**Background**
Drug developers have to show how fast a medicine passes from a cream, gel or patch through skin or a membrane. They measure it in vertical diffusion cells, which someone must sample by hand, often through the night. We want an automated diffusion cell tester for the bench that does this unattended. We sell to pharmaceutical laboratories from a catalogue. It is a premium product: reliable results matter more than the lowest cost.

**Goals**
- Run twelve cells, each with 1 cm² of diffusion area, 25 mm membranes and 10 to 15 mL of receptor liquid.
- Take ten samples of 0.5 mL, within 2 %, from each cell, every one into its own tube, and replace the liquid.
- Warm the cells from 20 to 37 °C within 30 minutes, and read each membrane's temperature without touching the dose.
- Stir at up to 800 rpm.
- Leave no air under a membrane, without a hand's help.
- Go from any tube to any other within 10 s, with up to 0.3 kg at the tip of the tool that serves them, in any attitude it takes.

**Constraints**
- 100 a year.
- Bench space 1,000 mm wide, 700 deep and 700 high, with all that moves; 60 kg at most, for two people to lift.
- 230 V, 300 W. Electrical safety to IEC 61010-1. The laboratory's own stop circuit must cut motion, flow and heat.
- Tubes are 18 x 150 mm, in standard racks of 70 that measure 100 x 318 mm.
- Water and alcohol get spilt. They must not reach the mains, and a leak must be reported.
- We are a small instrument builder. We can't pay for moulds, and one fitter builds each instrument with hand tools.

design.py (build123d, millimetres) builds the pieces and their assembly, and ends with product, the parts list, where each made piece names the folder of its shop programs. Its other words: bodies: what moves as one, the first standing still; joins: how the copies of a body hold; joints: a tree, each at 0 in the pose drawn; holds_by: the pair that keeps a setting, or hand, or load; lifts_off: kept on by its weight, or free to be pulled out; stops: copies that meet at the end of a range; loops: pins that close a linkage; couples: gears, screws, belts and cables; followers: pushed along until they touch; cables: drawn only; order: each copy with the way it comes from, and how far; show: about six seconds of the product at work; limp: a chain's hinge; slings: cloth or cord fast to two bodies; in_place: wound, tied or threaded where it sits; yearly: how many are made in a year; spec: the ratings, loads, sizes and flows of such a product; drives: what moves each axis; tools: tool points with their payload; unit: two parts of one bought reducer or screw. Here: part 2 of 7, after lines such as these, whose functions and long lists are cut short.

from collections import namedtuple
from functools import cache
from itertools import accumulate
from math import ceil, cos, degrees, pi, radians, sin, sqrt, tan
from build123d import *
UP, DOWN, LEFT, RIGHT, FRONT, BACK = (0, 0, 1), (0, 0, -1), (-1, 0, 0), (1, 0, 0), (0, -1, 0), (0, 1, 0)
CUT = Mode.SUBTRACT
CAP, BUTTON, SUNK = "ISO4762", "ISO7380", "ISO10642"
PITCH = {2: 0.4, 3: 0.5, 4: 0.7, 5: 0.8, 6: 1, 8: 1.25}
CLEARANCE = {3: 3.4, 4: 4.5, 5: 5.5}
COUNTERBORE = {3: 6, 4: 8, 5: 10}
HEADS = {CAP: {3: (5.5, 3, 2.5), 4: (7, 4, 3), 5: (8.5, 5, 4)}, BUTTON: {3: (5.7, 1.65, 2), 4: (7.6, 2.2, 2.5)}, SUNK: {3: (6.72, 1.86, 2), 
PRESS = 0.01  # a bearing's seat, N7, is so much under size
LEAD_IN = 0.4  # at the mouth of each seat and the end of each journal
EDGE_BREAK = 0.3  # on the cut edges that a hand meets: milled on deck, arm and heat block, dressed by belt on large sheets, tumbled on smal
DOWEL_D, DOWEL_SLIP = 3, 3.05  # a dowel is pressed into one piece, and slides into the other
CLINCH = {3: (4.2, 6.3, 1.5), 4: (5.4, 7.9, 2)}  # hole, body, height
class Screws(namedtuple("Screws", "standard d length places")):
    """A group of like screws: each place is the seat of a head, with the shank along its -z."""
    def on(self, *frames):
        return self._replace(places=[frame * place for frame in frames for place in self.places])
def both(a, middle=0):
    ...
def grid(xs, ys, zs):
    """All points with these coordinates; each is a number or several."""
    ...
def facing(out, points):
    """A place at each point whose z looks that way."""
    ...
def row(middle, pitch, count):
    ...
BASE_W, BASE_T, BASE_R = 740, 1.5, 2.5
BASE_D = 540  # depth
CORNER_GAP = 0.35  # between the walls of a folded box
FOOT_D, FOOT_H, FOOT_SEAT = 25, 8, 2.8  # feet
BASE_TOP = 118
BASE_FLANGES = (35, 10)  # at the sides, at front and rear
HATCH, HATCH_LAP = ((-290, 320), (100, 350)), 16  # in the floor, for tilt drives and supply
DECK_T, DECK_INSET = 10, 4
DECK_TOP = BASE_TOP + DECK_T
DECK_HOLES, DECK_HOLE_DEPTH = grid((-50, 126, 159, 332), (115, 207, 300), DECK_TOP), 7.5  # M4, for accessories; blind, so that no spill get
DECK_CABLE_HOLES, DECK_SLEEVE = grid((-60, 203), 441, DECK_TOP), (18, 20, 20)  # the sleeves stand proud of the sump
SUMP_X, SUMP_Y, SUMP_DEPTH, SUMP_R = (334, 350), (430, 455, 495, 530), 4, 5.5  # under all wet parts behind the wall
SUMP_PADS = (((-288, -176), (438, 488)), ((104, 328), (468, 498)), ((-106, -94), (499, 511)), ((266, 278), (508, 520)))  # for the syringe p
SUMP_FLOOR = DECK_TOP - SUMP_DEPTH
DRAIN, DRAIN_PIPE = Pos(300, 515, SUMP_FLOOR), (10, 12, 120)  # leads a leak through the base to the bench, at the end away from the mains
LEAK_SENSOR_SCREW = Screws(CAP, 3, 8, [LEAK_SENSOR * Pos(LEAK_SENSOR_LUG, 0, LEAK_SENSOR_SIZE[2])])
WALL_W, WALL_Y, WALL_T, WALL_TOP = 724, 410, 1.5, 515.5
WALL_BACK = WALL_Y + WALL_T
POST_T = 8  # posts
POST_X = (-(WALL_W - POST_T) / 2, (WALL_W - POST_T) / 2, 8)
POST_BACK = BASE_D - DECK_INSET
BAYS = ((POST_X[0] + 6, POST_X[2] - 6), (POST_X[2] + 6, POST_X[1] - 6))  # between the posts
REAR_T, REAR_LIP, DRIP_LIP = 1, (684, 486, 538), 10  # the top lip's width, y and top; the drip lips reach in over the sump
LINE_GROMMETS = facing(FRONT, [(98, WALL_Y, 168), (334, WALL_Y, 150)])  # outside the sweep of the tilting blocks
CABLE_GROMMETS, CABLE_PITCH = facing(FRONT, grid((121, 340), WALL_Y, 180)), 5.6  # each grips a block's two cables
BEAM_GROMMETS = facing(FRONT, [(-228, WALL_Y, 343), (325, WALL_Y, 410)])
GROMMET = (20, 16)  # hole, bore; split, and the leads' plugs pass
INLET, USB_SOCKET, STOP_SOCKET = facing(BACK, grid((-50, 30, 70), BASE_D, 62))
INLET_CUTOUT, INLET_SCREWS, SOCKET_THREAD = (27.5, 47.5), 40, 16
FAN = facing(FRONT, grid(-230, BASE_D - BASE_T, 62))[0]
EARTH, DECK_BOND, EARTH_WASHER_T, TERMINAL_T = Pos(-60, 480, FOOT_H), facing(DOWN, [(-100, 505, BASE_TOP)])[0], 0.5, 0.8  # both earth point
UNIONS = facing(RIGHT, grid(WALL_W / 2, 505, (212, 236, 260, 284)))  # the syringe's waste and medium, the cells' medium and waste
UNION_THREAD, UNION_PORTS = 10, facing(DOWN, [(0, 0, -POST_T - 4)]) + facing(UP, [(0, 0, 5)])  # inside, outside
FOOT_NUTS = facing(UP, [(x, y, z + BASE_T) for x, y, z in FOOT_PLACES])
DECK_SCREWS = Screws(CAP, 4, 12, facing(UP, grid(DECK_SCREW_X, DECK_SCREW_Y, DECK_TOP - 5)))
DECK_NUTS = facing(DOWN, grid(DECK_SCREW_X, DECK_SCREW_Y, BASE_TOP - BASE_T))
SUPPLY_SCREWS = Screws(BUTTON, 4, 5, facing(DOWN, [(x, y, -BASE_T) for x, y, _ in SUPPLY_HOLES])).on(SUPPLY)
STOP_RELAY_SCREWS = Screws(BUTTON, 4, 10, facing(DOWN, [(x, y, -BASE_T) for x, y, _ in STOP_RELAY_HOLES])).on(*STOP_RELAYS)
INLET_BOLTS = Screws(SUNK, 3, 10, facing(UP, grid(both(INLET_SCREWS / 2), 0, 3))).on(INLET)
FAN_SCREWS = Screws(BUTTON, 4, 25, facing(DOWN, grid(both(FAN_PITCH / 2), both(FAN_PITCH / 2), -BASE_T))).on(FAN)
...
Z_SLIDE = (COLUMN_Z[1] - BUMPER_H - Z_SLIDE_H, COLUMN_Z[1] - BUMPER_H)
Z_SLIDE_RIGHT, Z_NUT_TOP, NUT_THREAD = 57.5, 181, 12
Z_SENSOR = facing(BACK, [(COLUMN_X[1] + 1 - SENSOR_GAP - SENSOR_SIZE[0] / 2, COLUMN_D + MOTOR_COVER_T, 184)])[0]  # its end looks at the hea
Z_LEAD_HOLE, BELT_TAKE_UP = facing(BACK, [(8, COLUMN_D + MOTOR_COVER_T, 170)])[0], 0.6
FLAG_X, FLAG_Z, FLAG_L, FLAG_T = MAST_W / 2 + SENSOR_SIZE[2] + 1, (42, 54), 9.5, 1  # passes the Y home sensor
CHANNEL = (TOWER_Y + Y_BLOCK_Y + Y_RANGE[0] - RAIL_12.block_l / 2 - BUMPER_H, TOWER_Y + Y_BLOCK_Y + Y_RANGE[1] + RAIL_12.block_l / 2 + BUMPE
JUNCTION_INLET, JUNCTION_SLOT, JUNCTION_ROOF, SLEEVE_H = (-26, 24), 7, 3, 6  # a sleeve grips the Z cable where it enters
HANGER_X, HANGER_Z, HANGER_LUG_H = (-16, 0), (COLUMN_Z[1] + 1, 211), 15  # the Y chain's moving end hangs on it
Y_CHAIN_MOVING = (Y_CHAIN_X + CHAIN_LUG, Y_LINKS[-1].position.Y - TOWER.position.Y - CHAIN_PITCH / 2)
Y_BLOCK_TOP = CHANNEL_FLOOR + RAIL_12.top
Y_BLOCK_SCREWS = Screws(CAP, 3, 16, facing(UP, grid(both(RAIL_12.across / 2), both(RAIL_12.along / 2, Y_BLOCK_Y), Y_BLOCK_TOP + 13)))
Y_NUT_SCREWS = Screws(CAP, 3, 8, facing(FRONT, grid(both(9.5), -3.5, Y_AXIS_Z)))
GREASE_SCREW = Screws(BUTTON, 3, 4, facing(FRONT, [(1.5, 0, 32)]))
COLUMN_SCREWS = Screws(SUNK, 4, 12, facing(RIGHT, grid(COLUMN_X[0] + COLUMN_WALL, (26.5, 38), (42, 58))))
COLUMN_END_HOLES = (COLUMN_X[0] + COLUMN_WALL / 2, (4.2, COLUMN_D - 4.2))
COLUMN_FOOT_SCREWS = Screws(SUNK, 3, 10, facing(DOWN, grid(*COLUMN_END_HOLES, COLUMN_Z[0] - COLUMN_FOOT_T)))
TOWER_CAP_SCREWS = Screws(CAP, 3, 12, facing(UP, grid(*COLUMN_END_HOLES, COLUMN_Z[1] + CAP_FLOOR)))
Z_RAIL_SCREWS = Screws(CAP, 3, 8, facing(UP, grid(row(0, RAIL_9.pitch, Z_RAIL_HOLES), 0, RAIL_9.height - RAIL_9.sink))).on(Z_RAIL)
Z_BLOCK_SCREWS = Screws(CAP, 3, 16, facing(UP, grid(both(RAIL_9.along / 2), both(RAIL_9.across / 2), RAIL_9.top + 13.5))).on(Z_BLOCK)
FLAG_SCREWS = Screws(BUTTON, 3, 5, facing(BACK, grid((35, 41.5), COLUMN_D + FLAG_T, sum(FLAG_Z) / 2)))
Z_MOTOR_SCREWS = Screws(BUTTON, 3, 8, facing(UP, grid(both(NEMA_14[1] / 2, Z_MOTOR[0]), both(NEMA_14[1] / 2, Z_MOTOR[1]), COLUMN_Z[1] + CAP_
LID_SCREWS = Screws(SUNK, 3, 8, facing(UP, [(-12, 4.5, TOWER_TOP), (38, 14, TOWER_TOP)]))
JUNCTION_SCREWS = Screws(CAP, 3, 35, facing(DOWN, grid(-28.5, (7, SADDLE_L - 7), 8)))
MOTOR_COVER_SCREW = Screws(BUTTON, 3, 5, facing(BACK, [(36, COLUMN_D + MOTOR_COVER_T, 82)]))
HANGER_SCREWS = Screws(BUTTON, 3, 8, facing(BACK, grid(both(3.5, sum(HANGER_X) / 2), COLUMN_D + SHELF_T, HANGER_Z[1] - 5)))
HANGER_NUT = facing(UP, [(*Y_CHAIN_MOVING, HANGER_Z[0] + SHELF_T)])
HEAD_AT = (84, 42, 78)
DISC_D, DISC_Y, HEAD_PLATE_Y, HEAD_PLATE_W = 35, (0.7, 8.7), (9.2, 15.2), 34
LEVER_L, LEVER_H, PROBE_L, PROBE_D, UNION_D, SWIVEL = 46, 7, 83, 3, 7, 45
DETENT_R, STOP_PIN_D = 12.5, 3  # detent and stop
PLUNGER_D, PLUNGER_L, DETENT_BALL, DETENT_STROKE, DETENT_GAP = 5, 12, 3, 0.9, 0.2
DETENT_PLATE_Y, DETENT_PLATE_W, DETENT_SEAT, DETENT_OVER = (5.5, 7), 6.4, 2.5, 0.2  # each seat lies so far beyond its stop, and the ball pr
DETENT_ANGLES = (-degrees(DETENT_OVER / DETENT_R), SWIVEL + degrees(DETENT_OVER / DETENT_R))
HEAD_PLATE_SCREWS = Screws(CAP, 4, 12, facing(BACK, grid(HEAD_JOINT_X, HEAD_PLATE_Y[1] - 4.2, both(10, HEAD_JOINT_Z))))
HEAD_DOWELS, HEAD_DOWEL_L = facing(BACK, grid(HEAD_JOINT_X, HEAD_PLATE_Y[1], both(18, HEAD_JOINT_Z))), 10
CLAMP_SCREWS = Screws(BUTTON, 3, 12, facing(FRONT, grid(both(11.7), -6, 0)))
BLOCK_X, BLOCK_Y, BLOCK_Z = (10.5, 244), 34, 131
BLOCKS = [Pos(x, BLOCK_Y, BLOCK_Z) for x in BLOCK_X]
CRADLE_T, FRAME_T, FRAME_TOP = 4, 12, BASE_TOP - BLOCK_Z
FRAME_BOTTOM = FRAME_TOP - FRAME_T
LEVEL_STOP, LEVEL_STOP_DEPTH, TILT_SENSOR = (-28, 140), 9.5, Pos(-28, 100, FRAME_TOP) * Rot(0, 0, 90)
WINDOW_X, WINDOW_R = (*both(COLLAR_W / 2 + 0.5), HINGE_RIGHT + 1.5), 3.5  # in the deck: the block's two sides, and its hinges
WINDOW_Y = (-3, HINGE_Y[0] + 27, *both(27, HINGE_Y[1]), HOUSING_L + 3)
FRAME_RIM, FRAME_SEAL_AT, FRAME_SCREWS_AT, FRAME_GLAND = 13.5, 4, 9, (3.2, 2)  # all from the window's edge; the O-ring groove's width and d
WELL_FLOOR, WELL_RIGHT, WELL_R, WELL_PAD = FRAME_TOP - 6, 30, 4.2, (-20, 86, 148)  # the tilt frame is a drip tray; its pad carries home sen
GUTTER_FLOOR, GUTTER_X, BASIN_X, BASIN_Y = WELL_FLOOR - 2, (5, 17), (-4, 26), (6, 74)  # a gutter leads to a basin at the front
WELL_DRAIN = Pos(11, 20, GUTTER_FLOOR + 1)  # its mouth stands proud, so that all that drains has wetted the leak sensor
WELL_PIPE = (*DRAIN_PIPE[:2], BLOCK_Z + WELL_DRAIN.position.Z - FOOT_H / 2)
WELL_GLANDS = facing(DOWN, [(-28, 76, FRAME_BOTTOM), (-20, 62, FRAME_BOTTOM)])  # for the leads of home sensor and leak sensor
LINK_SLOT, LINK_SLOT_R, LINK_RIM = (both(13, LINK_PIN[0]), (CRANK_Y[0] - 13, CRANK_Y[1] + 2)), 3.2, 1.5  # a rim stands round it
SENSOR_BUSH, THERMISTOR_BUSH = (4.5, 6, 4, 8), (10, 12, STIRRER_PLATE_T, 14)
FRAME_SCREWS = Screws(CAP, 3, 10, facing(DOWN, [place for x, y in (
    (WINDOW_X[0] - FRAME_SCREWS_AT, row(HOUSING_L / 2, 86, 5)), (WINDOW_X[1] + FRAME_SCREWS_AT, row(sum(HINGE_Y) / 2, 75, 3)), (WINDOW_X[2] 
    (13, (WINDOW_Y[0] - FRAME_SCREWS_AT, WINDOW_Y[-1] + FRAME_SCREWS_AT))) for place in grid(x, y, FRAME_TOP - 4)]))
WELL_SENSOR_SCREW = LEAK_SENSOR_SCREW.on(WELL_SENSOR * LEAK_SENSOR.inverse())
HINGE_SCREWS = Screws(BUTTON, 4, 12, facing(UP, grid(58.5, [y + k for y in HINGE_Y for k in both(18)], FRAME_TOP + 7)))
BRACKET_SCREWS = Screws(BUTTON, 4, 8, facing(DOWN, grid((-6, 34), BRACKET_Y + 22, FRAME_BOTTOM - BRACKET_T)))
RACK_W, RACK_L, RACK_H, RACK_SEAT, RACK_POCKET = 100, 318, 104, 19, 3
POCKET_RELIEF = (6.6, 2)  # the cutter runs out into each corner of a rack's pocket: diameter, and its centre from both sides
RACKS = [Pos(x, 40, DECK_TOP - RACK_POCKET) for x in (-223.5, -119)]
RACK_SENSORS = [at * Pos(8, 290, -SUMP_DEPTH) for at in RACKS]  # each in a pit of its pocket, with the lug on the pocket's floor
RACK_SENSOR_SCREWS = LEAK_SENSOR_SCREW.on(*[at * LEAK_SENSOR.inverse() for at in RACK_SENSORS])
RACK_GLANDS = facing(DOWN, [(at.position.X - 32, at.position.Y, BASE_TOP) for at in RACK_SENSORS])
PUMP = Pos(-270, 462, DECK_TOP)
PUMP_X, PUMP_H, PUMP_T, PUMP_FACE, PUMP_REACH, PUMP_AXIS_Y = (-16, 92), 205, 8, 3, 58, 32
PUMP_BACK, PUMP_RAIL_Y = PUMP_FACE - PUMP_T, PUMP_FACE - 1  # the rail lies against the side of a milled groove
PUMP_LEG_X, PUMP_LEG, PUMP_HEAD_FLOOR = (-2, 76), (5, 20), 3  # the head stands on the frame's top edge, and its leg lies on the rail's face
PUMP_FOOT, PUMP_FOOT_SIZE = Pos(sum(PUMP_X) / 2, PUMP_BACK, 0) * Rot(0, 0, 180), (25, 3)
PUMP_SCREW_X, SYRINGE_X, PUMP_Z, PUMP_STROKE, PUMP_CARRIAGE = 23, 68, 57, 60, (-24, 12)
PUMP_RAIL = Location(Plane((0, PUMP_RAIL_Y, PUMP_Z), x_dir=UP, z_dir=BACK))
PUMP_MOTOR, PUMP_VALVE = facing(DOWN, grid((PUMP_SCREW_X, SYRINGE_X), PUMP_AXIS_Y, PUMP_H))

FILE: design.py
VALVE_HEAD, VALVE_HOLES = (32, 23), [(-15.5, -15.5, 0), (15.5, 15.5, 0)]
VALVE_PORTS = [Rot(0, 0, 45 * k) * facing(RIGHT, [(VALVE_HEAD[0] / 2, 0, 15)])[0] for k in range(8)]
SYRINGE_SEAL, SYRINGE_STUB = (1.6, 5.2, 1), 7  # the stub's thread squeezes the washer on the port's floor, with the collar clear of the valve
SYRINGE_SEAT = PUMP_H - VALVE_HEAD[1] + COMMON_DEPTH - SYRINGE_SEAL[2]
BUTTON_T = 6  # the plunger's button turns and slides on a shoulder screw, so that only the barrel guides it
BUTTON_SEAT = PUMP_AXIS_Y - PIVOT_5[1] / 2
PUMP_SENSOR = facing(BACK, [(45, PUMP_FACE, PUMP_Z + PUMP_CARRIAGE[1] + PUMP_STROKE / 2 - 1)])[0]  # switches 1 mm before the plunger meets the barrel's end
PANEL_X, PANEL_Y, PANEL_T, PANEL_TOP, PANEL_FOOT = (106, 326), 470, 3, 300, 28
SELECTORS, FILL_PUMPS = ([at * Rot(0, 0, 180) for at in facing(BACK, grid(xs, PANEL_Y, z))] for xs, z in (((150, 280), 190), ((150, 250), 272)))  # heads and nuts face the rear cover
FILL_HEAD, FILL_FLAT, TEE_D, TEE_Z = (40, 26), 15, 22, (1, 12)
FILL_PORTS = facing(LEFT, grid(-FILL_FLAT, both(7), 16))  # lower, upper
TEE_PORTS = [Rot(0, 0, 90 * k) * facing(RIGHT, [(TEE_D / 2, 0, sum(TEE_Z) / 2)])[0] for k in range(3)]  # left, up, right
TEES = [valve * Pos(0, 0, VALVE_HEAD[1]) for valve in SELECTORS]
SYRINGE_PORTS = [PUMP * PUMP_VALVE * VALVE_PORTS[k] for k in (0, 7, 1, 5)]  # probe, medium, samples, waste
CELL_PORTS = [[valve * VALVE_PORTS[k] for k in used] for valve, used in zip(SELECTORS, ((6, 7, 0, 1, 2, 3), (6, 5, 4, 3, 2, 1)))]
BRANCH_PORTS = [tee * port for tee in TEES for port in TEE_PORTS]  # samples, fill pump, link; link, drain pump, plugged
PUMP_PORTS = [pump * port for pump in FILL_PUMPS for port in FILL_PORTS]
BULKHEAD_PORTS = [union * UNION_PORTS[0] for union in UNIONS]
PANEL_NUTS = CELL_PORTS[0] + CELL_PORTS[1] + BRANCH_PORTS[:5] + PUMP_PORTS
PARK_PORTS = [SELECTORS[0] * VALVE_PORTS[4], SELECTORS[1] * VALVE_PORTS[0], BRANCH_PORTS[5]]

PUMP_FOOT_SCREWS = Screws(BUTTON, 4, 8, facing(UP, grid(both(42, sum(PUMP_X) / 2), -19, PUMP_FOOT_SIZE[1])))
PUMP_FRAME_SCREWS = Screws(BUTTON, 4, 10, facing(FRONT, grid(both(24, sum(PUMP_X) / 2), PUMP_BACK - PUMP_FOOT_SIZE[1], 16)))
PUMP_HEAD_SCREWS = Screws(CAP, 4, 12, facing(BACK, grid(row(sum(PUMP_LEG_X) / 2, 31, 3), PUMP_FACE + PUMP_LEG[0], PUMP_H - PUMP_T - PUMP_LEG[1] / 2)))
PUMP_RAIL_SCREWS = Screws(CAP, 3, 8, facing(UP, grid(row(0, RAIL_9.pitch, 5), 0, RAIL_9.height - RAIL_9.sink))).on(PUMP_RAIL)
PUMP_BLOCK_SCREWS = Screws(CAP, 3, 12, facing(UP, grid(both(RAIL_9.along / 2), both(RAIL_9.across / 2), RAIL_9.top + 9.5))).on(PUMP_RAIL)
PUMP_MOTOR_SCREWS = Screws(CAP, 3, 6, facing(UP, grid(both(NEMA_17[1] / 2), both(NEMA_17[1] / 2), PUMP_HEAD_FLOOR))).on(PUMP_MOTOR)
PUMP_VALVE_SCREWS = Screws(CAP, 3, 6, facing(UP, [(x, y, PUMP_HEAD_FLOOR) for x, y, _ in VALVE_HOLES])).on(PUMP_VALVE)
PLUNGER_PIVOT = facing(BACK, [(SYRINGE_X, BUTTON_SEAT, PUMP_Z)])[0]
PANEL_FOOT_SCREWS = Screws(BUTTON, 4, 8, facing(UP, grid(row(sum(PANEL_X) / 2, 103, 3), PANEL_Y + 16, DECK_TOP + PANEL_T)))
PANEL_SCREWS = Screws(CAP, 3, 6, [at * Pos(x, y, PANEL_T) for at in SELECTORS for x, y, _ in VALVE_HOLES] + [at * Pos(x, 0, PANEL_T) for at in FILL_PUMPS for x in both(27)])


def sensor_screw(place):
    return Screws(CAP, 3, 10, [place * Pos(0, 0, SENSOR_SEAT)])


# Features; each works on the piece that is being built
def outline(axis, corners, start):
    """A sketch square to that axis; a corner (u, v, r) is rounded."""
    plane = {"x": Plane.YZ.offset(start), "y": Plane.XZ.offset(-start), "z": Plane.XY.offset(start)}[axis]
    with BuildSketch(plane) as sketch:
        Polygon(*[c[:2] for c in corners], align=None)
        for u, v, r in (c for c in corners if len(c) > 2 and c[2]):
            fillet(sketch.vertices().sort_by_distance((u, v, 0))[0], r)
    return sketch.sketch


def prism(axis, corners, span, mode=Mode.ADD):
    extrude(outline(axis, corners, span[0]), span[1] - span[0], dir={"x": RIGHT, "y": BACK, "z": UP}[axis], mode=mode)


def block(x, y, z, mode=Mode.ADD, r=0, axis="z"):
    """A box between these bounds, with the edges along the axis rounded."""
    u, v, span = {"x": (y, z, x), "y": (x, z, y), "z": (x, y, z)}[axis]
    prism(axis, [(u[0], v[0], r), (u[1], v[0], r), (u[1], v[1], r), (u[0], v[1], r)], span, mode)


def fold(axis, line, span, t, radii):
    """Bent sheet: the line is one face, the metal lies to its left, and each corner has its inside radius."""
    ways = [(Vector(b) - Vector(a)).normalized() for a, b in zip(line, line[1:])]
    lefts = [Vector(-w.Y, w.X) * t for w in ways]
    near, far = [line[0]], [tuple(Vector(line[0]) + lefts[0])[:2]]
    for k, corner in enumerate(line[1:-1]):
        r, turns_left = radii[k % len(radii)], ways[k].cross(ways[k + 1]).Z > 0
        near.append((*corner, r + t * turns_left))
        far.append((*tuple(Vector(corner) + lefts[k] + lefts[k + 1])[:2], r + t * (not turns_left)))
    prism(axis, [*near, line[-1], tuple(Vector(line[-1]) + lefts[-1])[:2], *far[::-1]], span)


def cut_edges(sheet, t):
    """Where the cut meets either face of a sheet of that thickness."""
    def is_skin(face):
        spot = face.edges().sort_by(SortBy.LENGTH)[-1] @ 0.5
        inward = -face.normal_at(spot) * t
        return sheet.is_inside(spot + inward * 0.9) and not sheet.is_inside(spot + inward * 1.1)

    borders = [edge for face in sheet.faces().filter_by(is_skin) for edge in face.edges()]
    return [edge for edge in borders if sum(edge.is_same(other) for other in borders) == 1]


def turned(profile, mode=Mode.ADD):
    """A body of revolution about z from (radius, z) corners."""
    revolve(outline("y", profile, 0), Axis.Z, mode=mode)


def rod(places, d, span, mode=Mode.ADD):
    """A cylinder along each place's z."""
    with Locations(*[at * Pos(0, 0, sum(span) / 2) for at in places]):
        Cylinder(d / 2, span[1] - span[0], mode=mode)


def hole(places, d, depth):
    rod(places, d, (-depth, 0), CUT)


def lead_in(places, d):
    """A chamfer at the mouth of each hole."""
    with Locations(*[at * Pos(0, 0, -LEAD_IN / 2) for at in places]):
        Cone(d / 2, d / 2 + LEAD_IN, LEAD_IN, mode=CUT)


def seat_for(bearing, places, depth):
    hole(places, bearing[1] - PRESS, depth)
    lead_in(places, bearing[1] - PRESS)


def slots(places, length, width, depth):
    with BuildSketch(*[Plane(at) for at in places]) as sketch:
        SlotOverall(length, width)
    extrude(sketch.sketch, -depth, mode=CUT)


def clear(screws, sunk=0):
    """Clearance holes, countersunk for sunk heads, or counterbored from that far above the seat."""
    hole(screws.places, CLEARANCE[screws.d], screws.length)
    if screws.standard == SUNK:
        head, high, _ = HEADS[SUNK][screws.d]
        with Locations(*[at * Pos(0, 0, -high / 2) for at in screws.places]):
            Cone(screws.d / 2, head / 2, high, mode=CUT)
    elif sunk:
        rod(screws.places, COUNTERBORE[screws.d], (0, sunk), CUT)


def tap(screws, depth=0):
    """Tapped holes at the major diameter: to that depth below the seat, or with the tap's run-out past the tip."""
    hole(screws.places, screws.d, depth or screws.length + 3.5 * PITCH[screws.d])


def hexagon(place, across, span, mode=Mode.ADD):
    with BuildSketch(Plane(place * Pos(0, 0, span[0]))) as sketch:
        RegularPolygon(across / 2, 6, major_radius=False)
    extrude(sketch.sketch, span[1] - span[0], mode=mode)


def relief_hole(place, relief, depth):
    """Round with two flats, for a strain relief bushing."""
    with BuildSketch(Plane(place)) as sketch:
        Circle(relief.hole / 2)
        Rectangle(relief.hole + 1, relief.flats, mode=Mode.INTERSECT)
    extrude(sketch.sketch, -depth, mode=CUT)


ORIGIN = [Location()]


# Base and rear cabinet
def make_base_pan(dressed=True):
    w, bend, (side, front) = BASE_W / 2, BASE_R + BASE_T, BASE_FLANGES
    wall = (FOOT_H + bend + 1, BASE_TOP - bend - 1)
    with BuildPart() as pan:
        fold("x", [(front, BASE_TOP), (0, BASE_TOP), (0, FOOT_H), (BASE_D, FOOT_H), (BASE_D, BASE_TOP), (BASE_D - front, BASE_TOP)], both(w - bend - 1), BASE_T, [BASE_R])
        fold("y", [(side - w, BASE_TOP), (-w, BASE_TOP), (-w, FOOT_H), (w, FOOT_H), (w, BASE_TOP), (w - side, BASE_TOP)], (front + 1, BASE_D - front - 1), BASE_T, [BASE_R])
        for y in (0, BASE_D - BASE_T):  # front and rear walls close the corners
            block(both(w), (y, y + BASE_T), wall, r=3, axis="y")
        for x in (-w, w - BASE_T):
            block((x, x + BASE_T), (BASE_T + CORNER_GAP, BASE_D - BASE_T - CORNER_GAP), wall)
        block(*HATCH, (FOOT_H, FOOT_H + BASE_T), CUT, r=12)
        slots([FAN * Pos(0, y, 0) for y in row(0, 7, 6)], 42, 4.5, BASE_T)
        if dressed:
            chamfer(cut_edges(pan.part, BASE_T), EDGE_BREAK)
        rod([EARTH], 4, (0, BASE_T), CUT)
        rod([Pos(at.position.X, at.position.Y, FOOT_H) for at in (DRAIN, *[on * WELL_DRAIN for on in BLOCKS])], DRAIN_PIPE[1] + 1, (0, BASE_T), CUT)
        hole(FOOT_NUTS + DECK_NUTS + HATCH_NUTS, CLINCH[4][0], BASE_T)
        for screws in (SUPPLY_SCREWS, STOP_RELAY_SCREWS, INLET_BOLTS, FAN_SCREWS):
            clear(screws)
        with Locations(INLET):
            Box(*INLET_CUTOUT, 2 * BASE_T, mode=CUT)
        hole([USB_SOCKET, STOP_SOCKET], SOCKET_THREAD + 0.3, BASE_T)
    return pan.part


def make_hatch():
    with BuildPart() as hatch:
        block(*[(low - HATCH_LAP, high + HATCH_LAP) for low, high in HATCH], (FOOT_H - BASE_T, FOOT_H), r=6)
        clear(HATCH_SCREWS)
        slots(facing(UP, grid((-230, -150), row(220, 12, 12), FOOT_H)), 60, 5, BASE_T)  # air inlet
    return hatch.part


def sump_outline():
    """Two basins, with a channel between them under the centre post."""
    (front, step, link, back), halves = SUMP_Y, []
    for side, rib in zip((-1, 1), both(POST_T / 2 + 2, POST_X[2])):
        narrow, wide = (side * x for x in SUMP_X)
        halves += [(rib, step), (rib, front), (narrow, front), (narrow, step), (wide, step), (wide, back), (rib, back), (rib, link)][::side]
    return [(*corner, SUMP_R) for corner in halves]


def make_deck():
    with BuildPart() as deck:
        block(both(BASE_W / 2 - DECK_INSET), (DECK_INSET, POST_BACK), (BASE_TOP, DECK_TOP), r=2)
        (left, right, hinge), (front, first, *second, back) = WINDOW_X, WINDOW_Y
        corners = [(left, front), (hinge, front), (hinge, first), (right, first), (right, second[0]), (hinge, second[0]), (hinge, second[1]), (right, second[1]), (right, back), (left, back)]
        for x in BLOCK_X:  # a window for each block and its two hinges
            prism("z", [(x + u, BLOCK_Y + v, WINDOW_R) for u, v in corners], (BASE_TOP, DECK_TOP), CUT)
        for x, y, z in (at.position for at in RACKS):
            block(both(RACK_W / 2 - 2, x), (y - 0.5, y + RACK_L + 0.5), (z, DECK_TOP), CUT, r=3.5)
            hole(facing(UP, grid(both(RACK_W / 2 - 2 - POCKET_RELIEF[1], x), both(RACK_L / 2 + 0.5 - POCKET_RELIEF[1], y + RACK_L / 2), DECK_TOP)), POCKET_RELIEF[0], RACK_POCKET)
        for x, y, z in (at.position for at in RACK_SENSORS):  # a gutter under each rack leads to its leak sensor's pit
            block(both(5, x), (RACKS[0].position.Y + 8, RACKS[0].position.Y + RACK_L - 8), (z + 2, DECK_TOP), CUT, r=4)
            block((x - 20, x + 16), both(10, y), (z, DECK_TOP), CUT, r=4)
        prism("z", sump_outline(), (SUMP_FLOOR, DECK_TOP), CUT)
        for pad in SUMP_PADS:
            block(*pad, (SUMP_FLOOR, DECK_TOP), r=3)
        hole([DRAIN], DRAIN_PIPE[1] + 0.1, DECK_T)
        hole(RACK_GLANDS, GLAND_THREAD, DECK_T)
        clear(DECK_SCREWS, DECK_T)
        clear(POST_SCREWS, DECK_T)
        tap(FRAME_SCREWS.on(*BLOCKS))
        for screws in (WALL_FOOT_SCREWS, PANEL_FOOT_SCREWS, PUMP_FOOT_SCREWS.on(PUMP), DECK_BOND_SCREW, LEAK_SENSOR_SCREW, RACK_SENSOR_SCREWS):
            tap(screws)
        hole(facing(UP, DECK_HOLES), 4, DECK_HOLE_DEPTH)
        hole(facing(UP, DECK_CABLE_HOLES), DECK_SLEEVE[1] + 0.1, DECK_T)
    return deck.part


def make_wall(dressed=True):
    sill = DECK_TOP + 2 * WALL_T
    with BuildPart() as wall:
        block(both(WALL_W / 2), (WALL_Y, WALL_BACK), (sill, WALL_TOP))
        for span in BAYS:  # feet
            fold("x", [(WALL_Y, DECK_TOP + 10), (WALL_Y, DECK_TOP), (WALL_Y + 20, DECK_TOP)], span, WALL_T, [WALL_T])
        if dressed:  # all but the short edges that face the deck between the feet
            chamfer([edge for edge in cut_edges(wall.part, WALL_T) if abs(edge.center().Z - sill) > EDGE_BREAK], EDGE_BREAK)
        for screws in (WALL_SCREWS, WALL_FOOT_SCREWS, BACKBONE_SCREWS.on(BEAM)):
            clear(screws)
        slots(facing(FRONT, grid(both(WALL_W / 2), WALL_Y, [at.position.Z for at in BACKBONE_SCREWS.on(BEAM).places[:2]])), POST_T + CLEARANCE[5], CLEARANCE[5], WALL_T)  # open to the edge
        hole(LINE_GROMMETS + CABLE_GROMMETS + BEAM_GROMMETS, GROMMET[0], WALL_T)
        rod(DRIVE_STANDOFFS, CLINCH[3][0], (0, WALL_T), CUT)
    return wall.part


def post(x):
    """One of the three plates that carry the backbone, drilled for its place."""
    with BuildPart() as plate:
        block(both(POST_T / 2, x), (WALL_BACK, POST_BACK), (DECK_TOP, WALL_TOP))
        for screws in (POST_SCREWS, WALL_SCREWS, REAR_SCREWS, BACKBONE_SCREWS.on(BEAM), TOP_SCREWS.on(BEAM)):
            tap(screws)
        tap(END_SCREWS.on(BEAM), 2 * POST_T + END_SPACER)
    return plate.part


def make_left_post():
    return post(POST_X[0])


def make_right_post():
    with BuildPart() as plate:
        add(post(POST_X[1]))
        hole(UNIONS, UNION_THREAD, POST_T)
    return plate.part


def make_centre_post():
    with BuildPart() as plate:
        add(post(POST_X[2]))
        for z in ((160, 305), (335, 485)):  # windows for lines and cables
            block(both(POST_T, POST_X[2]), (WALL_BACK + 28, POST_BACK - 24), z, CUT, r=12, axis="x")
    return plate.part


def make_rear_cover(dressed=True):
    (lip_w, lip_y, lip_top), back, top = REAR_LIP, POST_BACK + REAR_T, WALL_TOP + REAR_T + 1.5
    with BuildPart() as cover:
        fold("x", [(back, DECK_TOP + 4), (back, top), (lip_y + 2.5 + REAR_T, top)], both(WALL_W / 2), REAR_T, [1.5])
        fold("x", [(lip_y + 10, top), (lip_y + REAR_T, top), (lip_y + REAR_T, lip_top - 5)], both(lip_w / 2), REAR_T, [1.5])
        block(both(lip_w / 2), (lip_y, lip_y + REAR_T), (top + 2, lip_top), r=4, axis="y")
        for span in BAYS:
            fold("x", [(POST_BACK - DRIP_LIP, DECK_TOP + 0.5), (back, DECK_TOP + 0.5), (back, DECK_TOP + 10)], span, REAR_T, [1.5])
        slots(facing(BACK, grid((-200, -120, 130, 210), back, row(440, 10, 6) + row(250, 10, 4))), 64, 4, REAR_T)  # vents
        if dressed:
            chamfer(cut_edges(cover.part, REAR_T), EDGE_BREAK)
        clear(REAR_SCREWS)
    return cover.part


# Beam
def backbone_section():
    (low, high), (lip, lip_t), t = BACKBONE_INSIDE, BACKBONE_LIP, WEB[1] - WEB[0]
    face, behind = BACKBONE_FACE - RAIL_SHOULDER, BACKBONE_FACE + lip_t
    half = [(WEB[1], high + t, 2), (behind, high + t, 2), (behind, high + lip, 1), (face, high + lip, 1), (face, high, 1), (WEB[0], high, 1)]
    return half + [(y, low + high - z, r) for y, z, r in half[::-1]]


def make_backbone():
    t = WEB[1] - WEB[0]
    with BuildPart() as backbone:
        prism("x", backbone_section(), both(BACKBONE_L / 2))
        for z in X_RAIL_Z:  # both rail seats are milled into one plane
            block(both(BACKBONE_L), (0, BACKBONE_FACE), (z - RAIL_15.width / 2, z + BACKBONE_LIP[0]), CUT)
        for x in BACKBONE_WINDOWS:
            block(x, WEB, (-8, 46), CUT, r=8, axis="y")
        rod([BEAM.inverse() * BEAM_GROMMETS[0]], GROMMET[0] + 5, (0, t), CUT)
        tap(X_RAIL_SCREWS)
        tap(sensor_screw(X_SENSOR))
        for screws in (BACKBONE_SCREWS, X_MOUNT_SCREWS, X_TAIL_SCREWS):
            clear(screws)
    return backbone.part


def make_x_motor_mount():
    """About the X screw's axis; two screw heads hold the pair of 688 bearings against a rib."""
    length, seat = X_MOUNT[1] - X_MOUNT[0], X_BEARINGS[0] - X_MOUNT[0]
    face = [on_x_axis(X_MOUNT[0])]
    with BuildPart() as mount:
        block(X_MOUNT, (X_AXIS[0] - 21, WEB[0]), both(21.5, X_AXIS[1]), r=2, axis="x")
        rod(face, PILOT_D + 0.1, (0, seat - X_RIB), CUT)  # NEMA 17 pilot
        rod(face, 13, (0, length), CUT)
        seat_for(BEARING_688, [on_x_axis(X_MOUNT[1])], length - seat)
        block((X_COUPLING, X_COUPLING + X_COUPLING_L), (0, X_AXIS[0]), both(6, X_AXIS[1]), CUT, r=4.5, axis="y")  # reaches the coupling's screws
        clear(X_MOTOR_SCREWS, length)
        tap(X_MOUNT_SCREWS, 14.3)
        tap(X_BEARING_SCREWS)
    return mount.part


def make_x_tail_block():
    with BuildPart() as tail:
        block(X_TAIL, (6, WEB[0]), both(14, X_AXIS[1]), r=2, axis="x")
        rod([on_x_axis(X_TAIL[0])], 13, (0, X_TAIL[1] - X_TAIL[0]), CUT)
        seat_for(BEARING_688, [on_x_axis(X_TAIL[0], LEFT)], X_BEARINGS[2] + BEARING_688[2] - X_TAIL[0])
        tap(X_TAIL_SCREWS)
    return tail.part


def make_upper_cover(dressed=True):
    with BuildPart() as cover:
        fold("x", [(BEAM_BACK, UPSTAND), (BEAM_BACK, BEAM_TOP), (0, BEAM_TOP), (0, SLOT_H)], both(COVER_W / 2), COVER_T, [COVER_T, COVER_R[1]])
        if dressed:
            chamfer(cut_edges(cover.part, COVER_T), EDGE_BREAK)
        for screws in (UPPER_COVER_SCREWS, TOP_SCREWS, PEG_SCREW):
            clear(screws)
        hole([LAMP], LAMP_THREAD + 0.2, COVER_T)
        hole([TOP_GROMMET], GROMMET[0], COVER_T)
        hole(CHAIN_NUT, CLINCH[3][0], COVER_T)
    return cover.part


def make_lower_cover(dressed=True):
    with BuildPart() as cover:
        fold("x", [(0, 0), (0, BEAM_BOTTOM), (WEB[1] - 1, BEAM_BOTTOM)], both(COVER_W / 2), COVER_T, [COVER_R[0]])
        if dressed:
            chamfer(cut_edges(cover.part, COVER_T), EDGE_BREAK)
        clear(LOWER_COVER_SCREWS)
        hole(CLIP_NUT, CLINCH[3][0], COVER_T)
    return cover.part


def make_right_end_cover():
    x, flange, bend = BASE_W / 2, SLOT_W / 2, 2 * END_T
    front, bottom, r = COVER_T, BEAM_BOTTOM + COVER_T, COVER_R[1] + COVER_T
    with BuildPart() as cover:
        prism("x", [(front + bend, bottom + bend), (BEAM_BACK, bottom + bend, 3), (BEAM_BACK, BEAM_TOP, 3), (front + bend, BEAM_TOP, r - bend)], (x - END_T, x))
        fold("z", [(flange, front), (x, front), (x, front + 10)], (bottom + 8, BEAM_TOP - r), END_T, [END_T])
        fold("y", [(flange, bottom), (x, bottom), (x, bottom + 10)], (front + 8, WEB[1] - 1), END_T, [END_T])
        clear(END_SCREWS)
        hole(END_NUTS, CLINCH[3][0], END_T)
    return cover.part


def make_left_end_cover():
    with BuildPart() as cover:
        add(make_right_end_cover().mirror(Plane.YZ))
    return cover.part


def make_peg():
    with BuildPart() as peg:
        turned([(0, 0), (PEG_D / 2, 0), (PEG_D / 2, PEG_L - 0.5), (PEG_D / 2 - 0.5, PEG_L), (0, PEG_L)])
        rod(ORIGIN, PEG_SCREW.d, (0, 9.5), CUT)
    return peg.part


def make_line_clip():
    """Its groove holds an accessory's lead against the lower cover; none is fitted."""
    with BuildPart() as clip:
        block(both(5.5), both(12), (0, 5), r=2)
        block(both(6), (6, 9), (0, 2), CUT)
        rod(ORIGIN, CLEARANCE[3], (0, 5), CUT)
        rod(ORIGIN, 6.5, (3, 5), CUT)
    return clip.part


# X carriage and Y arm
def make_carriage_plate():
    left, right, low, high, lug = X_BLOCK_X[0] - 21, X_BLOCK_X[1] + 21, X_RAIL_Z[0] - 17, X_RAIL_Z[1] + 17, both(17, X_AXIS[1])
    with BuildPart() as plate:
        prism("y", [(left, low, 3), (right, low, 3), (right, lug[0], 6), (PLATE_END, lug[0], 3), (PLATE_END, lug[1], 3), (right, lug[1], 6), (right, high, 3), (left, high, 3)], PLATE_Y)
        slots(facing(FRONT, [(left, PLATE_Y[0], Y_AXIS_Z)]), PILOT_D + 0.1 - 2 * left, PILOT_D + 0.1, 8)  # NEMA 17 pilot, open to the left
        for screws in (X_BLOCK_SCREWS, X_BRACKET_SCREWS, Y_MOTOR_SCREWS):
            clear(screws, 5)
        clear(ARM_SCREWS)
        rod(ARM_DOWELS, DOWEL_D, (0, 8), CUT)
        tap(DUCT_FOOT_SCREW, 20)
        slots(CABLE_WAY, *CABLE_WAY_SIZE, 8)
    return plate.part


def make_x_nut_bracket():
    with BuildPart() as bracket:
        block(X_BRACKET, (PLATE_Y[1], WEB[0] - SENSOR_SIZE[2] - SENSOR_GAP), both(17, X_AXIS[1]), r=2, axis="x")
        rod([on_x_axis(X_BRACKET[0])], 16.2, (0, X_BRACKET[1] - X_BRACKET[0]), CUT)
        tap(X_BRACKET_SCREWS)
        tap(X_NUT_SCREWS)
    return bracket.part


def make_y_arm():
    w, end = ARM_W / 2, facing(FRONT, [(0, ARM_FRONT, Y_AXIS_Z)])
    with BuildPart() as arm:
        prism("z", [(-w, ARM_FRONT), (w, ARM_FRONT), (w, ARM_FOOT_Y, 3.2), (ARM_ROOT[1], ARM_FOOT_Y), (ARM_ROOT[1], PLATE_Y[0]), (ARM_ROOT[0], PLATE_Y[0]), (ARM_ROOT[0], ARM_BACK, 3.2), (-w, ARM_BACK)], (0, ARM_H))
        for z in (0, ARM_H - 1.5):  # the root is thinner than the slot
            block(both(50), (ARM_BACK, PLATE_Y[0]), (z, z + 1.5), CUT)
        block(both(CHANNEL_W / 2), CHANNEL, (CHANNEL_FLOOR, ARM_H), CUT, r=3.2)
        block(both(CHANNEL_W / 2), (CHANNEL_FRONT, CHANNEL[1]), (Y_BLOCK_TOP - 1, ARM_H), CUT, r=3.2)
        block(both(5), (CHANNEL[1] - 1, PLATE_Y[0]), (Y_AXIS_Z - 5, ARM_H), CUT)  # the screw lies in this groove
        hole(end, 6.8, CHANNEL_FRONT - ARM_FRONT)
        seat_for(BEARING_MR85, end, Y_SEAT)
        hole(ARM_DOWELS, DOWEL_SLIP, ARM_DOWEL_L / 2 + 1)
        rod(ARM_CAP_PINS, 3, (-1, 6), CUT)
        hole(facing(RIGHT, ARM_HOLES), 3, w)
        clear(Y_RAIL_SCREWS)
        clear(MAST_SCREWS)
        tap(ARM_SCREWS)
    return arm.part

def make_arm_cap():
    with BuildPart() as cap:
        block(both(ARM_W / 2), both(ARM_H / 2), (0, ARM_CAP_T))
        chamfer(cap.edges().group_by(Axis.Z)[-1], ARM_CAP_CHAMFER)
        rod([Pos(at.position.X, 0, 0) for at in ARM_CAP_PINS], 3, (0, 4.5), CUT)
    return cap.part


def make_mast():
    with BuildPart() as mast:
        block(both(MAST_W / 2), MAST_Y, (ARM_H, MAST_TOP))
        tap(MAST_SCREWS)
        tap(SHELF_SCREWS)
        tap(sensor_screw(Y_SENSOR))
        hole(TIE_HOLES, 4, MAST_Y[1] - MAST_Y[0])
    return mast.part


def make_chain_shelf():
    w, front, (near, far), step, back, right = MAST_W / 2, MAST_Y[0] - 1.5, (CHAIN_Y - 9, CHAIN_Y + 17), 2, 54, DUCT_X[1] + 3
    with BuildPart() as shelf:
        prism("z", [(-w, front, 2), (w, front, 2), (w, step, 4), (right, step, 4), (right, near, 6), (SHELF_END, near, 4), (SHELF_END, far, 4), (right, far, 4), (right, back, 4), (-w, back, 4)], (MAST_TOP, SHELF_TOP))
        clear(SHELF_SCREWS)
        hole(TRAY_STANDOFFS, CLEARANCE[3], SHELF_T)
        hole(SHELF_NUTS, CLINCH[3][0], SHELF_T)
    return shelf.part


def make_chain_tray():
    with BuildPart() as tray:
        block(TRAY_X, TRAY_Y, (TRAY_TOP - SHELF_T, TRAY_TOP), r=6)
        clear(TRAY_SCREWS)
        hole(TRAY_NUT, CLINCH[3][0], SHELF_T)
    return tray.part


def make_cable_duct():
    """The cable is pressed into its groove on the bench; at the bend the arm's root closes the groove."""
    (front, back), middle, w, (foot, under) = DUCT_Y, sum(DUCT_Y) / 2, DUCT_GROOVE[0] / 2, DUCT_FOOT
    half, z, beyond = back - middle, ARM_H / 2, 2 * DUCT_LUG
    with BuildPart() as duct:
        prism("x", [(front, DUCT_TOP), (front, z - half, 6), (PLATE_Y[0] - foot, z - half, 1.6), (PLATE_Y[0] - foot, under), (PLATE_Y[0], under), (PLATE_Y[0], SHELF_TOP), (DUCT_LUG, SHELF_TOP), (DUCT_LUG, DUCT_TOP)], DUCT_X)
        prism("x", [(back, SHELF_TOP, 3.2), (back, z + half, DUCT_R - half), (beyond, z + half), (beyond, SHELF_TOP)], DUCT_X, CUT)  # clear of the cover
        prism("x", [(middle - w, DUCT_TOP), (middle - w, z - w, DUCT_R + w), (beyond, z - w), (beyond, z + w), (middle + w, z + w, DUCT_R - w), (middle + w, DUCT_TOP)], (DUCT_X[0], DUCT_X[0] + DUCT_GROOVE[1]), CUT)
        clear(DUCT_FOOT_SCREW)
        clear(DUCT_TOP_SCREW)
    return duct.part


# Z unit
def make_saddle():
    foot, under, right = RAIL_12.block_w / 2, ARM_H + 1, COLUMN_X[0]
    with BuildPart() as saddle:
        prism("y", [(SADDLE_LEFT, 8), (-ARM_W / 2 - 1.5, 8), (-ARM_W / 2 - 1.5, under), (-foot, under), (-foot, Y_BLOCK_TOP), (foot, Y_BLOCK_TOP), (foot, under), (right, under),
                    (right, SADDLE_TOP), (SADDLE_LEFT, SADDLE_TOP)], (0, SADDLE_L))
        block((right - 8, right), (21, 43.5), (SADDLE_TOP, JUNCTION_TOP - 4))  # carries the column
        block(both(5.2), (0, SADDLE_L), (Y_BLOCK_TOP, ARM_H), CUT)  # over the nut and screw
        block(both(foot), (Y_BLOCK_Y + RAIL_12.block_l / 2, SADDLE_L), (Y_BLOCK_TOP, under), CUT)  # the foot ends with the rail's block, which alone meets the rear stop
        clear(Y_BLOCK_SCREWS, 8)
        clear(JUNCTION_SCREWS)
        tap(COLUMN_SCREWS)
        tap(Y_NUT_SCREWS)
        tap(GREASE_SCREW)
        hole(GREASE_SCREW.places, 2.5, 21)  # on to the screw and rail, behind the nut
        hole(facing(DOWN, [(GREASE_SCREW.places[0].position.X, 18, ARM_H)]), 2.5, 7)
    return saddle.part


def make_column():
    with BuildPart() as column:
        block(COLUMN_X, (0, COLUMN_D), COLUMN_Z)
        block((COLUMN_X[0] + COLUMN_WALL, COLUMN_X[1]), (COLUMN_WALL, COLUMN_D - COLUMN_WALL), COLUMN_Z, CUT)  # its floor is the rail's seat
        clear(COLUMN_SCREWS)
        for screws in (Z_RAIL_SCREWS, COLUMN_FOOT_SCREWS, TOWER_CAP_SCREWS, MOTOR_COVER_SCREW, FLAG_SCREWS, sensor_screw(Z_SENSOR)):
            tap(screws)
    return column.part


def make_y_flag():
    with BuildPart() as flag:
        fold("z", [(FLAG_X, COLUMN_D + FLAG_L), (FLAG_X, COLUMN_D), (COLUMN_X[1], COLUMN_D)], FLAG_Z, FLAG_T, [FLAG_T])
        clear(FLAG_SCREWS)
    return flag.part


def make_column_foot():
    top = facing(UP, [(*Z_AXIS, COLUMN_Z[0])])
    with BuildPart() as foot:
        block((COLUMN_FOOT_X, COLUMN_X[1] + 0.5), (0, COLUMN_D), (COLUMN_Z[0] - COLUMN_FOOT_T, COLUMN_Z[0]), r=1)
        seat_for(BEARING_MR95, top, BEARING_MR95[2])
        hole(top, 7.5, COLUMN_FOOT_T)
        clear(COLUMN_FOOT_SCREWS)
    return foot.part


def make_tower_cap():
    z, (x, y) = (COLUMN_Z[1], TOWER_TOP - LID_T), Z_MOTOR
    under = facing(DOWN, [(*Z_AXIS, z[0])])
    with BuildPart() as cap:
        block((HOUSING_LEFT, COLUMN_X[1]), (0, COLUMN_D), z, r=1)
        prism("z", [(x - 17.2, y - 17.2, 3.5), (x + 17.2, y - 17.2, 3.5), (x + 17.2, y - 4, 2), (Z_AXIS[0] + 7, y - 4, 3.5), (Z_AXIS[0] + 7, Z_AXIS[1] + 7.6, 3.5), (x - 17.2, Z_AXIS[1] + 7.6, 3.5)],
              (z[0] + CAP_FLOOR, z[1]), CUT)  # room for the belt
        block(both(3.3, COLUMN_END_HOLES[0]), (Z_AXIS[1], COLUMN_END_HOLES[1][1] + 3), (z[0] + CAP_FLOOR, z[1]), CUT, r=3.2)  # and for the rear screw's head
        for places, width in (([Pos(x, y, z[0] + CAP_FLOOR)], PILOT_D + 0.1), (Z_MOTOR_SCREWS.places, CLEARANCE[3])):  # NEMA 14; the motor slides to tension the belt
            slots([at * Rot(0, 0, BELT_ANGLE) for at in places], width + 2 * BELT_TAKE_UP, width, CAP_FLOOR)
        seat_for(BEARING_MR95, under, BEARING_MR95[2])
        hole(under, 7.5, CAP_FLOOR)
        hole(facing(FRONT, [(28.5, 0, 207)]), 2.5, y)  # vents the belt's pocket
        rod(PULLEY_SCREWS, CLEARANCE[3], (0, COLUMN_D), CUT)  # a key reaches each pulley's set screw from the rear
        clear(TOWER_CAP_SCREWS)
        rod(TOWER_CAP_SCREWS.places[:1], COUNTERBORE[3], (0, 20), CUT)
        tap(LID_SCREWS)
        tap(HANGER_SCREWS, 10)
    return cap.part


def make_chain_hanger():
    with BuildPart() as hanger:
        fold("x", [(COLUMN_D, HANGER_Z[1]), (COLUMN_D, HANGER_Z[0]), (Y_CHAIN_MOVING[1] + 6, HANGER_Z[0])], HANGER_X, SHELF_T, [SHELF_T])
        clear(HANGER_SCREWS)
        hole(HANGER_NUT, CLINCH[3][0], SHELF_T)
    return hanger.part


def make_tower_lid():
    with BuildPart() as lid:
        block((HOUSING_LEFT, COLUMN_X[1]), (0, COLUMN_D), (TOWER_TOP - LID_T, TOWER_TOP), r=1)
        clear(LID_SCREWS)
    return lid.part


def make_motor_cover():
    back = COLUMN_D + MOTOR_COVER_T
    with BuildPart() as cover:
        fold("z", [(COLUMN_X[1] - 0.5, back), (HOUSING_LEFT, back), (HOUSING_LEFT, 0), (COLUMN_X[0] - 0.3, 0)], (JUNCTION_TOP + 0.2, COLUMN_Z[1] - 0.2), MOTOR_COVER_T, [MOTOR_COVER_T])
        clear(MOTOR_COVER_SCREW)
        clear(sensor_screw(Z_SENSOR))
        hole([Z_LEAD_HOLE], SENSOR_BUSH[1], MOTOR_COVER_T)
    return cover.part


def make_junction_box():
    left, right, top = SADDLE_LEFT + 1, COLUMN_X[0] - 0.3, JUNCTION_TOP - JUNCTION_ROOF
    with BuildPart() as box:
        prism("z", [(left, 0, 4), (right, 0), (right, SADDLE_L), (left, SADDLE_L, 4)], (SADDLE_TOP, JUNCTION_TOP))
        prism("z", [(right + 1, 3), (right + 1, SADDLE_L - 3), (left + 11, SADDLE_L - 3, 4.5), (left + 11, 34, 2), (left + 2.5, 34, 4.5), (left + 2.5, 14, 4.5), (left + 11, 14, 2), (left + 11, 3, 4.5)], (SADDLE_TOP, top), CUT)
        slots([Pos(right, JUNCTION_INLET[1], JUNCTION_TOP)], 2 * (right - JUNCTION_INLET[0]) + JUNCTION_SLOT, JUNCTION_SLOT, JUNCTION_ROOF)  # open to the right: the box slides over the finished lead
        tap(JUNCTION_SCREWS)
    return box.part


def make_z_slide():
    seat, inside, back = COLUMN_X[0] + COLUMN_WALL + RAIL_9.top, COLUMN_D - COLUMN_WALL - 1, HEAD_AT[1] + HEAD_PLATE_Y[0]
    with BuildPart() as slide:
        prism("z", [(seat, COLUMN_WALL + 0.5), (COLUMN_X[1] + 0.5, COLUMN_WALL + 0.5), (COLUMN_X[1] + 0.5, 4), (Z_SLIDE_RIGHT, 4), (Z_SLIDE_RIGHT, back), (COLUMN_X[1] + 1, back), (COLUMN_X[1] + 1, inside), (seat, inside)], Z_SLIDE)
        block((Z_AXIS[0] - 7.5, seat), (Z_AXIS[1] - 8, inside), (Z_NUT_TOP - 16, Z_NUT_TOP))
        block((0, COLUMN_X[1]), (Z_AXIS[1] - 8, back), (Z_NUT_TOP, Z_SLIDE[1]), CUT, r=3.2)  # for the nut's flange, and for the screw
        block((0, Z_AXIS[0] + 6.5), (Z_AXIS[1] - 8, back), (Z_SLIDE[0], Z_NUT_TOP - 16), CUT, r=3.2)
        hole(facing(UP, [(*Z_AXIS, Z_NUT_TOP)]), NUT_THREAD, 16)
        clear(Z_BLOCK_SCREWS, 10)
        tap(HEAD_PLATE_SCREWS.on(Pos(HEAD_AT)))
        hole([Pos(HEAD_AT) * at for at in HEAD_DOWELS], DOWEL_SLIP, HEAD_DOWEL_L + 1)
    return slide.part


# Swivel head
def on_disc(angle, y, out):
    """A place on the circle of detent and stop; the angle counts from straight up, clockwise as seen from the front."""
    return facing(out, [(DETENT_R * sin(radians(angle)), y, DETENT_R * cos(radians(angle)))])


def detent_track(width):
    """The arc between the ball's two seats, on the floor of the disc's recess."""
    with BuildSketch(Plane.XZ.offset(-DETENT_PLATE_Y[0])) as track:
        with BuildLine() as path:
            CenterArc((0, 0), DETENT_R, 90 - DETENT_ANGLES[1], DETENT_ANGLES[1] - DETENT_ANGLES[0])
        SlotArc(path.edge(), width)
    return track.sketch


def make_head_plate():
    w, top, tab, left = HEAD_PLATE_W / 2, Z_SLIDE[1] + 2 - HEAD_AT[2], Z_SLIDE[0] - HEAD_AT[2], COLUMN_X[1] + 1 - HEAD_AT[0]
    with BuildPart() as plate:
        prism("y", [(-w, 0), (w, 0), (w, top, 5), (left, top), (left, tab), (-w, tab, 5)], HEAD_PLATE_Y)
        rod(facing(BACK, [(0, 0, 0)]), HEAD_PLATE_W, HEAD_PLATE_Y)
        rod(facing(BACK, [(0, 0, 0)]), BUSH_5[1], HEAD_PLATE_Y, CUT)
        lead_in(facing(BACK, [(0, HEAD_PLATE_Y[1], 0)]), BUSH_5[1])
        rod(on_disc(0, 0, BACK), PLUNGER_D, HEAD_PLATE_Y, CUT)
        hole(HEAD_DOWELS, DOWEL_D, HEAD_DOWEL_L)
        rod(on_disc(180, 0, BACK), STOP_PIN_D, HEAD_PLATE_Y, CUT)
        clear(HEAD_PLATE_SCREWS, 5)
    return plate.part


def make_swivel_disc():
    with BuildPart() as disc:
        rod(facing(BACK, [(0, 0, 0)]), DISC_D, DISC_Y)
        block((0, LEVER_L), DISC_Y, both(LEVER_H / 2), r=1.5, axis="y")
        block(both(UNION_D / 2 + 0.05), (0, UNION_D / 2), both(DISC_D), CUT)  # groove for the probe's union
        rod(facing(BACK, [(0, 0, 0)]), PIVOT_5[2], DISC_Y, CUT)
        tap(CLAMP_SCREWS, 20)
        extrude(detent_track(DETENT_PLATE_W + 0.2), DISC_Y[1] - DETENT_PLATE_Y[0], dir=BACK, mode=CUT)  # for the detent plate and the plunger's nose
        ends = [at for a in (180.9, 179.1 + SWIVEL) for at in on_disc(a, DISC_Y[1], BACK)]  # the stop pin runs in this slot
        hole(ends, STOP_PIN_D + 0.4, 3)
        with BuildSketch(Plane(ends[0].position + (0, -1.5, 0), x_dir=BACK, z_dir=(-cos(radians(0.9)), 0, sin(radians(0.9))))):
            Rectangle(3, STOP_PIN_D + 0.4)
        revolve(axis=Axis.Y, revolution_arc=SWIVEL - 1.8, mode=CUT)
    return disc.part


def make_detent_plate():
    """Hardened; the plunger's ball runs on it from seat to seat."""
    with BuildPart() as plate:
        extrude(detent_track(DETENT_PLATE_W), DETENT_PLATE_Y[1] - DETENT_PLATE_Y[0], dir=BACK)
        rod([at for angle in DETENT_ANGLES for at in on_disc(angle, 0, BACK)], DETENT_SEAT, DETENT_PLATE_Y, CUT)
    return plate.part


def make_probe_clamp():
    with BuildPart() as clamp:
        rod(facing(BACK, [(0, 0, 0)]), DISC_D, (-6, 0.2))
        block(both(DISC_D), (-6, 1), both(9.5), Mode.INTERSECT)
        block(both(UNION_D / 2 + 0.05), (-UNION_D / 2, 1), both(DISC_D), CUT)
        clear(CLAMP_SCREWS)
    return clamp.part


# Tilt modules
def round_window(by):
    """An outline so far outside a block's window in the deck."""
    left, right, hinge = WINDOW_X[0] - by, WINDOW_X[1] + by, WINDOW_X[2] + by
    front, first, second, back = WINDOW_Y[0] - by, WINDOW_Y[1] + by, WINDOW_Y[2] - by, WINDOW_Y[-1] + by
    out, inner = WINDOW_R + by, FRAME_RIM + 6 - by
    return [(left, front, out), (hinge, front, out), (hinge, first, out), (right, first, inner), (right, second, inner), (hinge, second, out), (hinge, back, out), (left, back, out)]


def round_link_slot(by, z, mode=Mode.ADD):
    block(*[(low - by, high + by) for low, high in LINK_SLOT], z, mode, r=LINK_SLOT_R + by)


@cache
def make_tilt_frame():
    """Sealed to the deck all round its window; every screw hole inside the seal is blind."""
    left, front, back, (pad, *pad_y), (wide, deep) = WINDOW_X[0] - 0.5, WINDOW_Y[0], WINDOW_Y[-1], WELL_PAD, FRAME_GLAND
    well = [(left, front), (WELL_RIGHT, front), (WELL_RIGHT, back), (left, back), (left, pad_y[1]), (pad, pad_y[1]), (pad, pad_y[0]), (left, pad_y[0])]
    gutter = [(BASIN_X[0], BASIN_Y[0]), (BASIN_X[1], BASIN_Y[0]), (BASIN_X[1], BASIN_Y[1]), (GUTTER_X[1], BASIN_Y[1]), (GUTTER_X[1], back - 8), (GUTTER_X[0], back - 8), (GUTTER_X[0], BASIN_Y[1]), (BASIN_X[0], BASIN_Y[1])]
    lug = WELL_SENSOR_SCREW.places[0].position
    with BuildPart() as frame:
        prism("z", round_window(FRAME_RIM), (FRAME_BOTTOM, FRAME_TOP))
        prism("z", round_window(FRAME_SEAL_AT + wide / 2), (FRAME_TOP - deep, FRAME_TOP), CUT)
        prism("z", round_window(FRAME_SEAL_AT - wide / 2), (FRAME_TOP - deep, FRAME_TOP))
        prism("z", [(*corner, WELL_R) for corner in well], (WELL_FLOOR, FRAME_TOP), CUT)
        prism("z", [(*corner, WELL_R) for corner in gutter], (GUTTER_FLOOR, WELL_FLOOR), CUT)
        block((lug.X - 14, lug.X + 6), both(8.5, lug.Y), (GUTTER_FLOOR + SUMP_DEPTH, FRAME_TOP), CUT, r=WELL_R)  # for the leak sensor's lug
        rod([Pos(*tuple(BRACKET_SCREWS.places[0].position)[:2], 0)], 10, (WELL_FLOOR, FRAME_TOP))  # boss over a bracket screw
        round_link_slot(LINK_RIM, (WELL_FLOOR, FRAME_TOP))
        round_link_slot(0, (FRAME_BOTTOM, FRAME_TOP), CUT)
        clear(FRAME_SCREWS, FRAME_T)
        for screws in (HINGE_SCREWS, BRACKET_SCREWS, sensor_screw(TILT_SENSOR), WELL_SENSOR_SCREW):
            tap(screws)
        hole(facing(UP, [(*LEVEL_STOP, FRAME_TOP)]), 5, LEVEL_STOP_DEPTH)
        hole(WELL_GLANDS, GLAND_THREAD, FRAME_T)
        hole([WELL_DRAIN], WELL_PIPE[1] + 0.1, FRAME_T)
    return frame.part
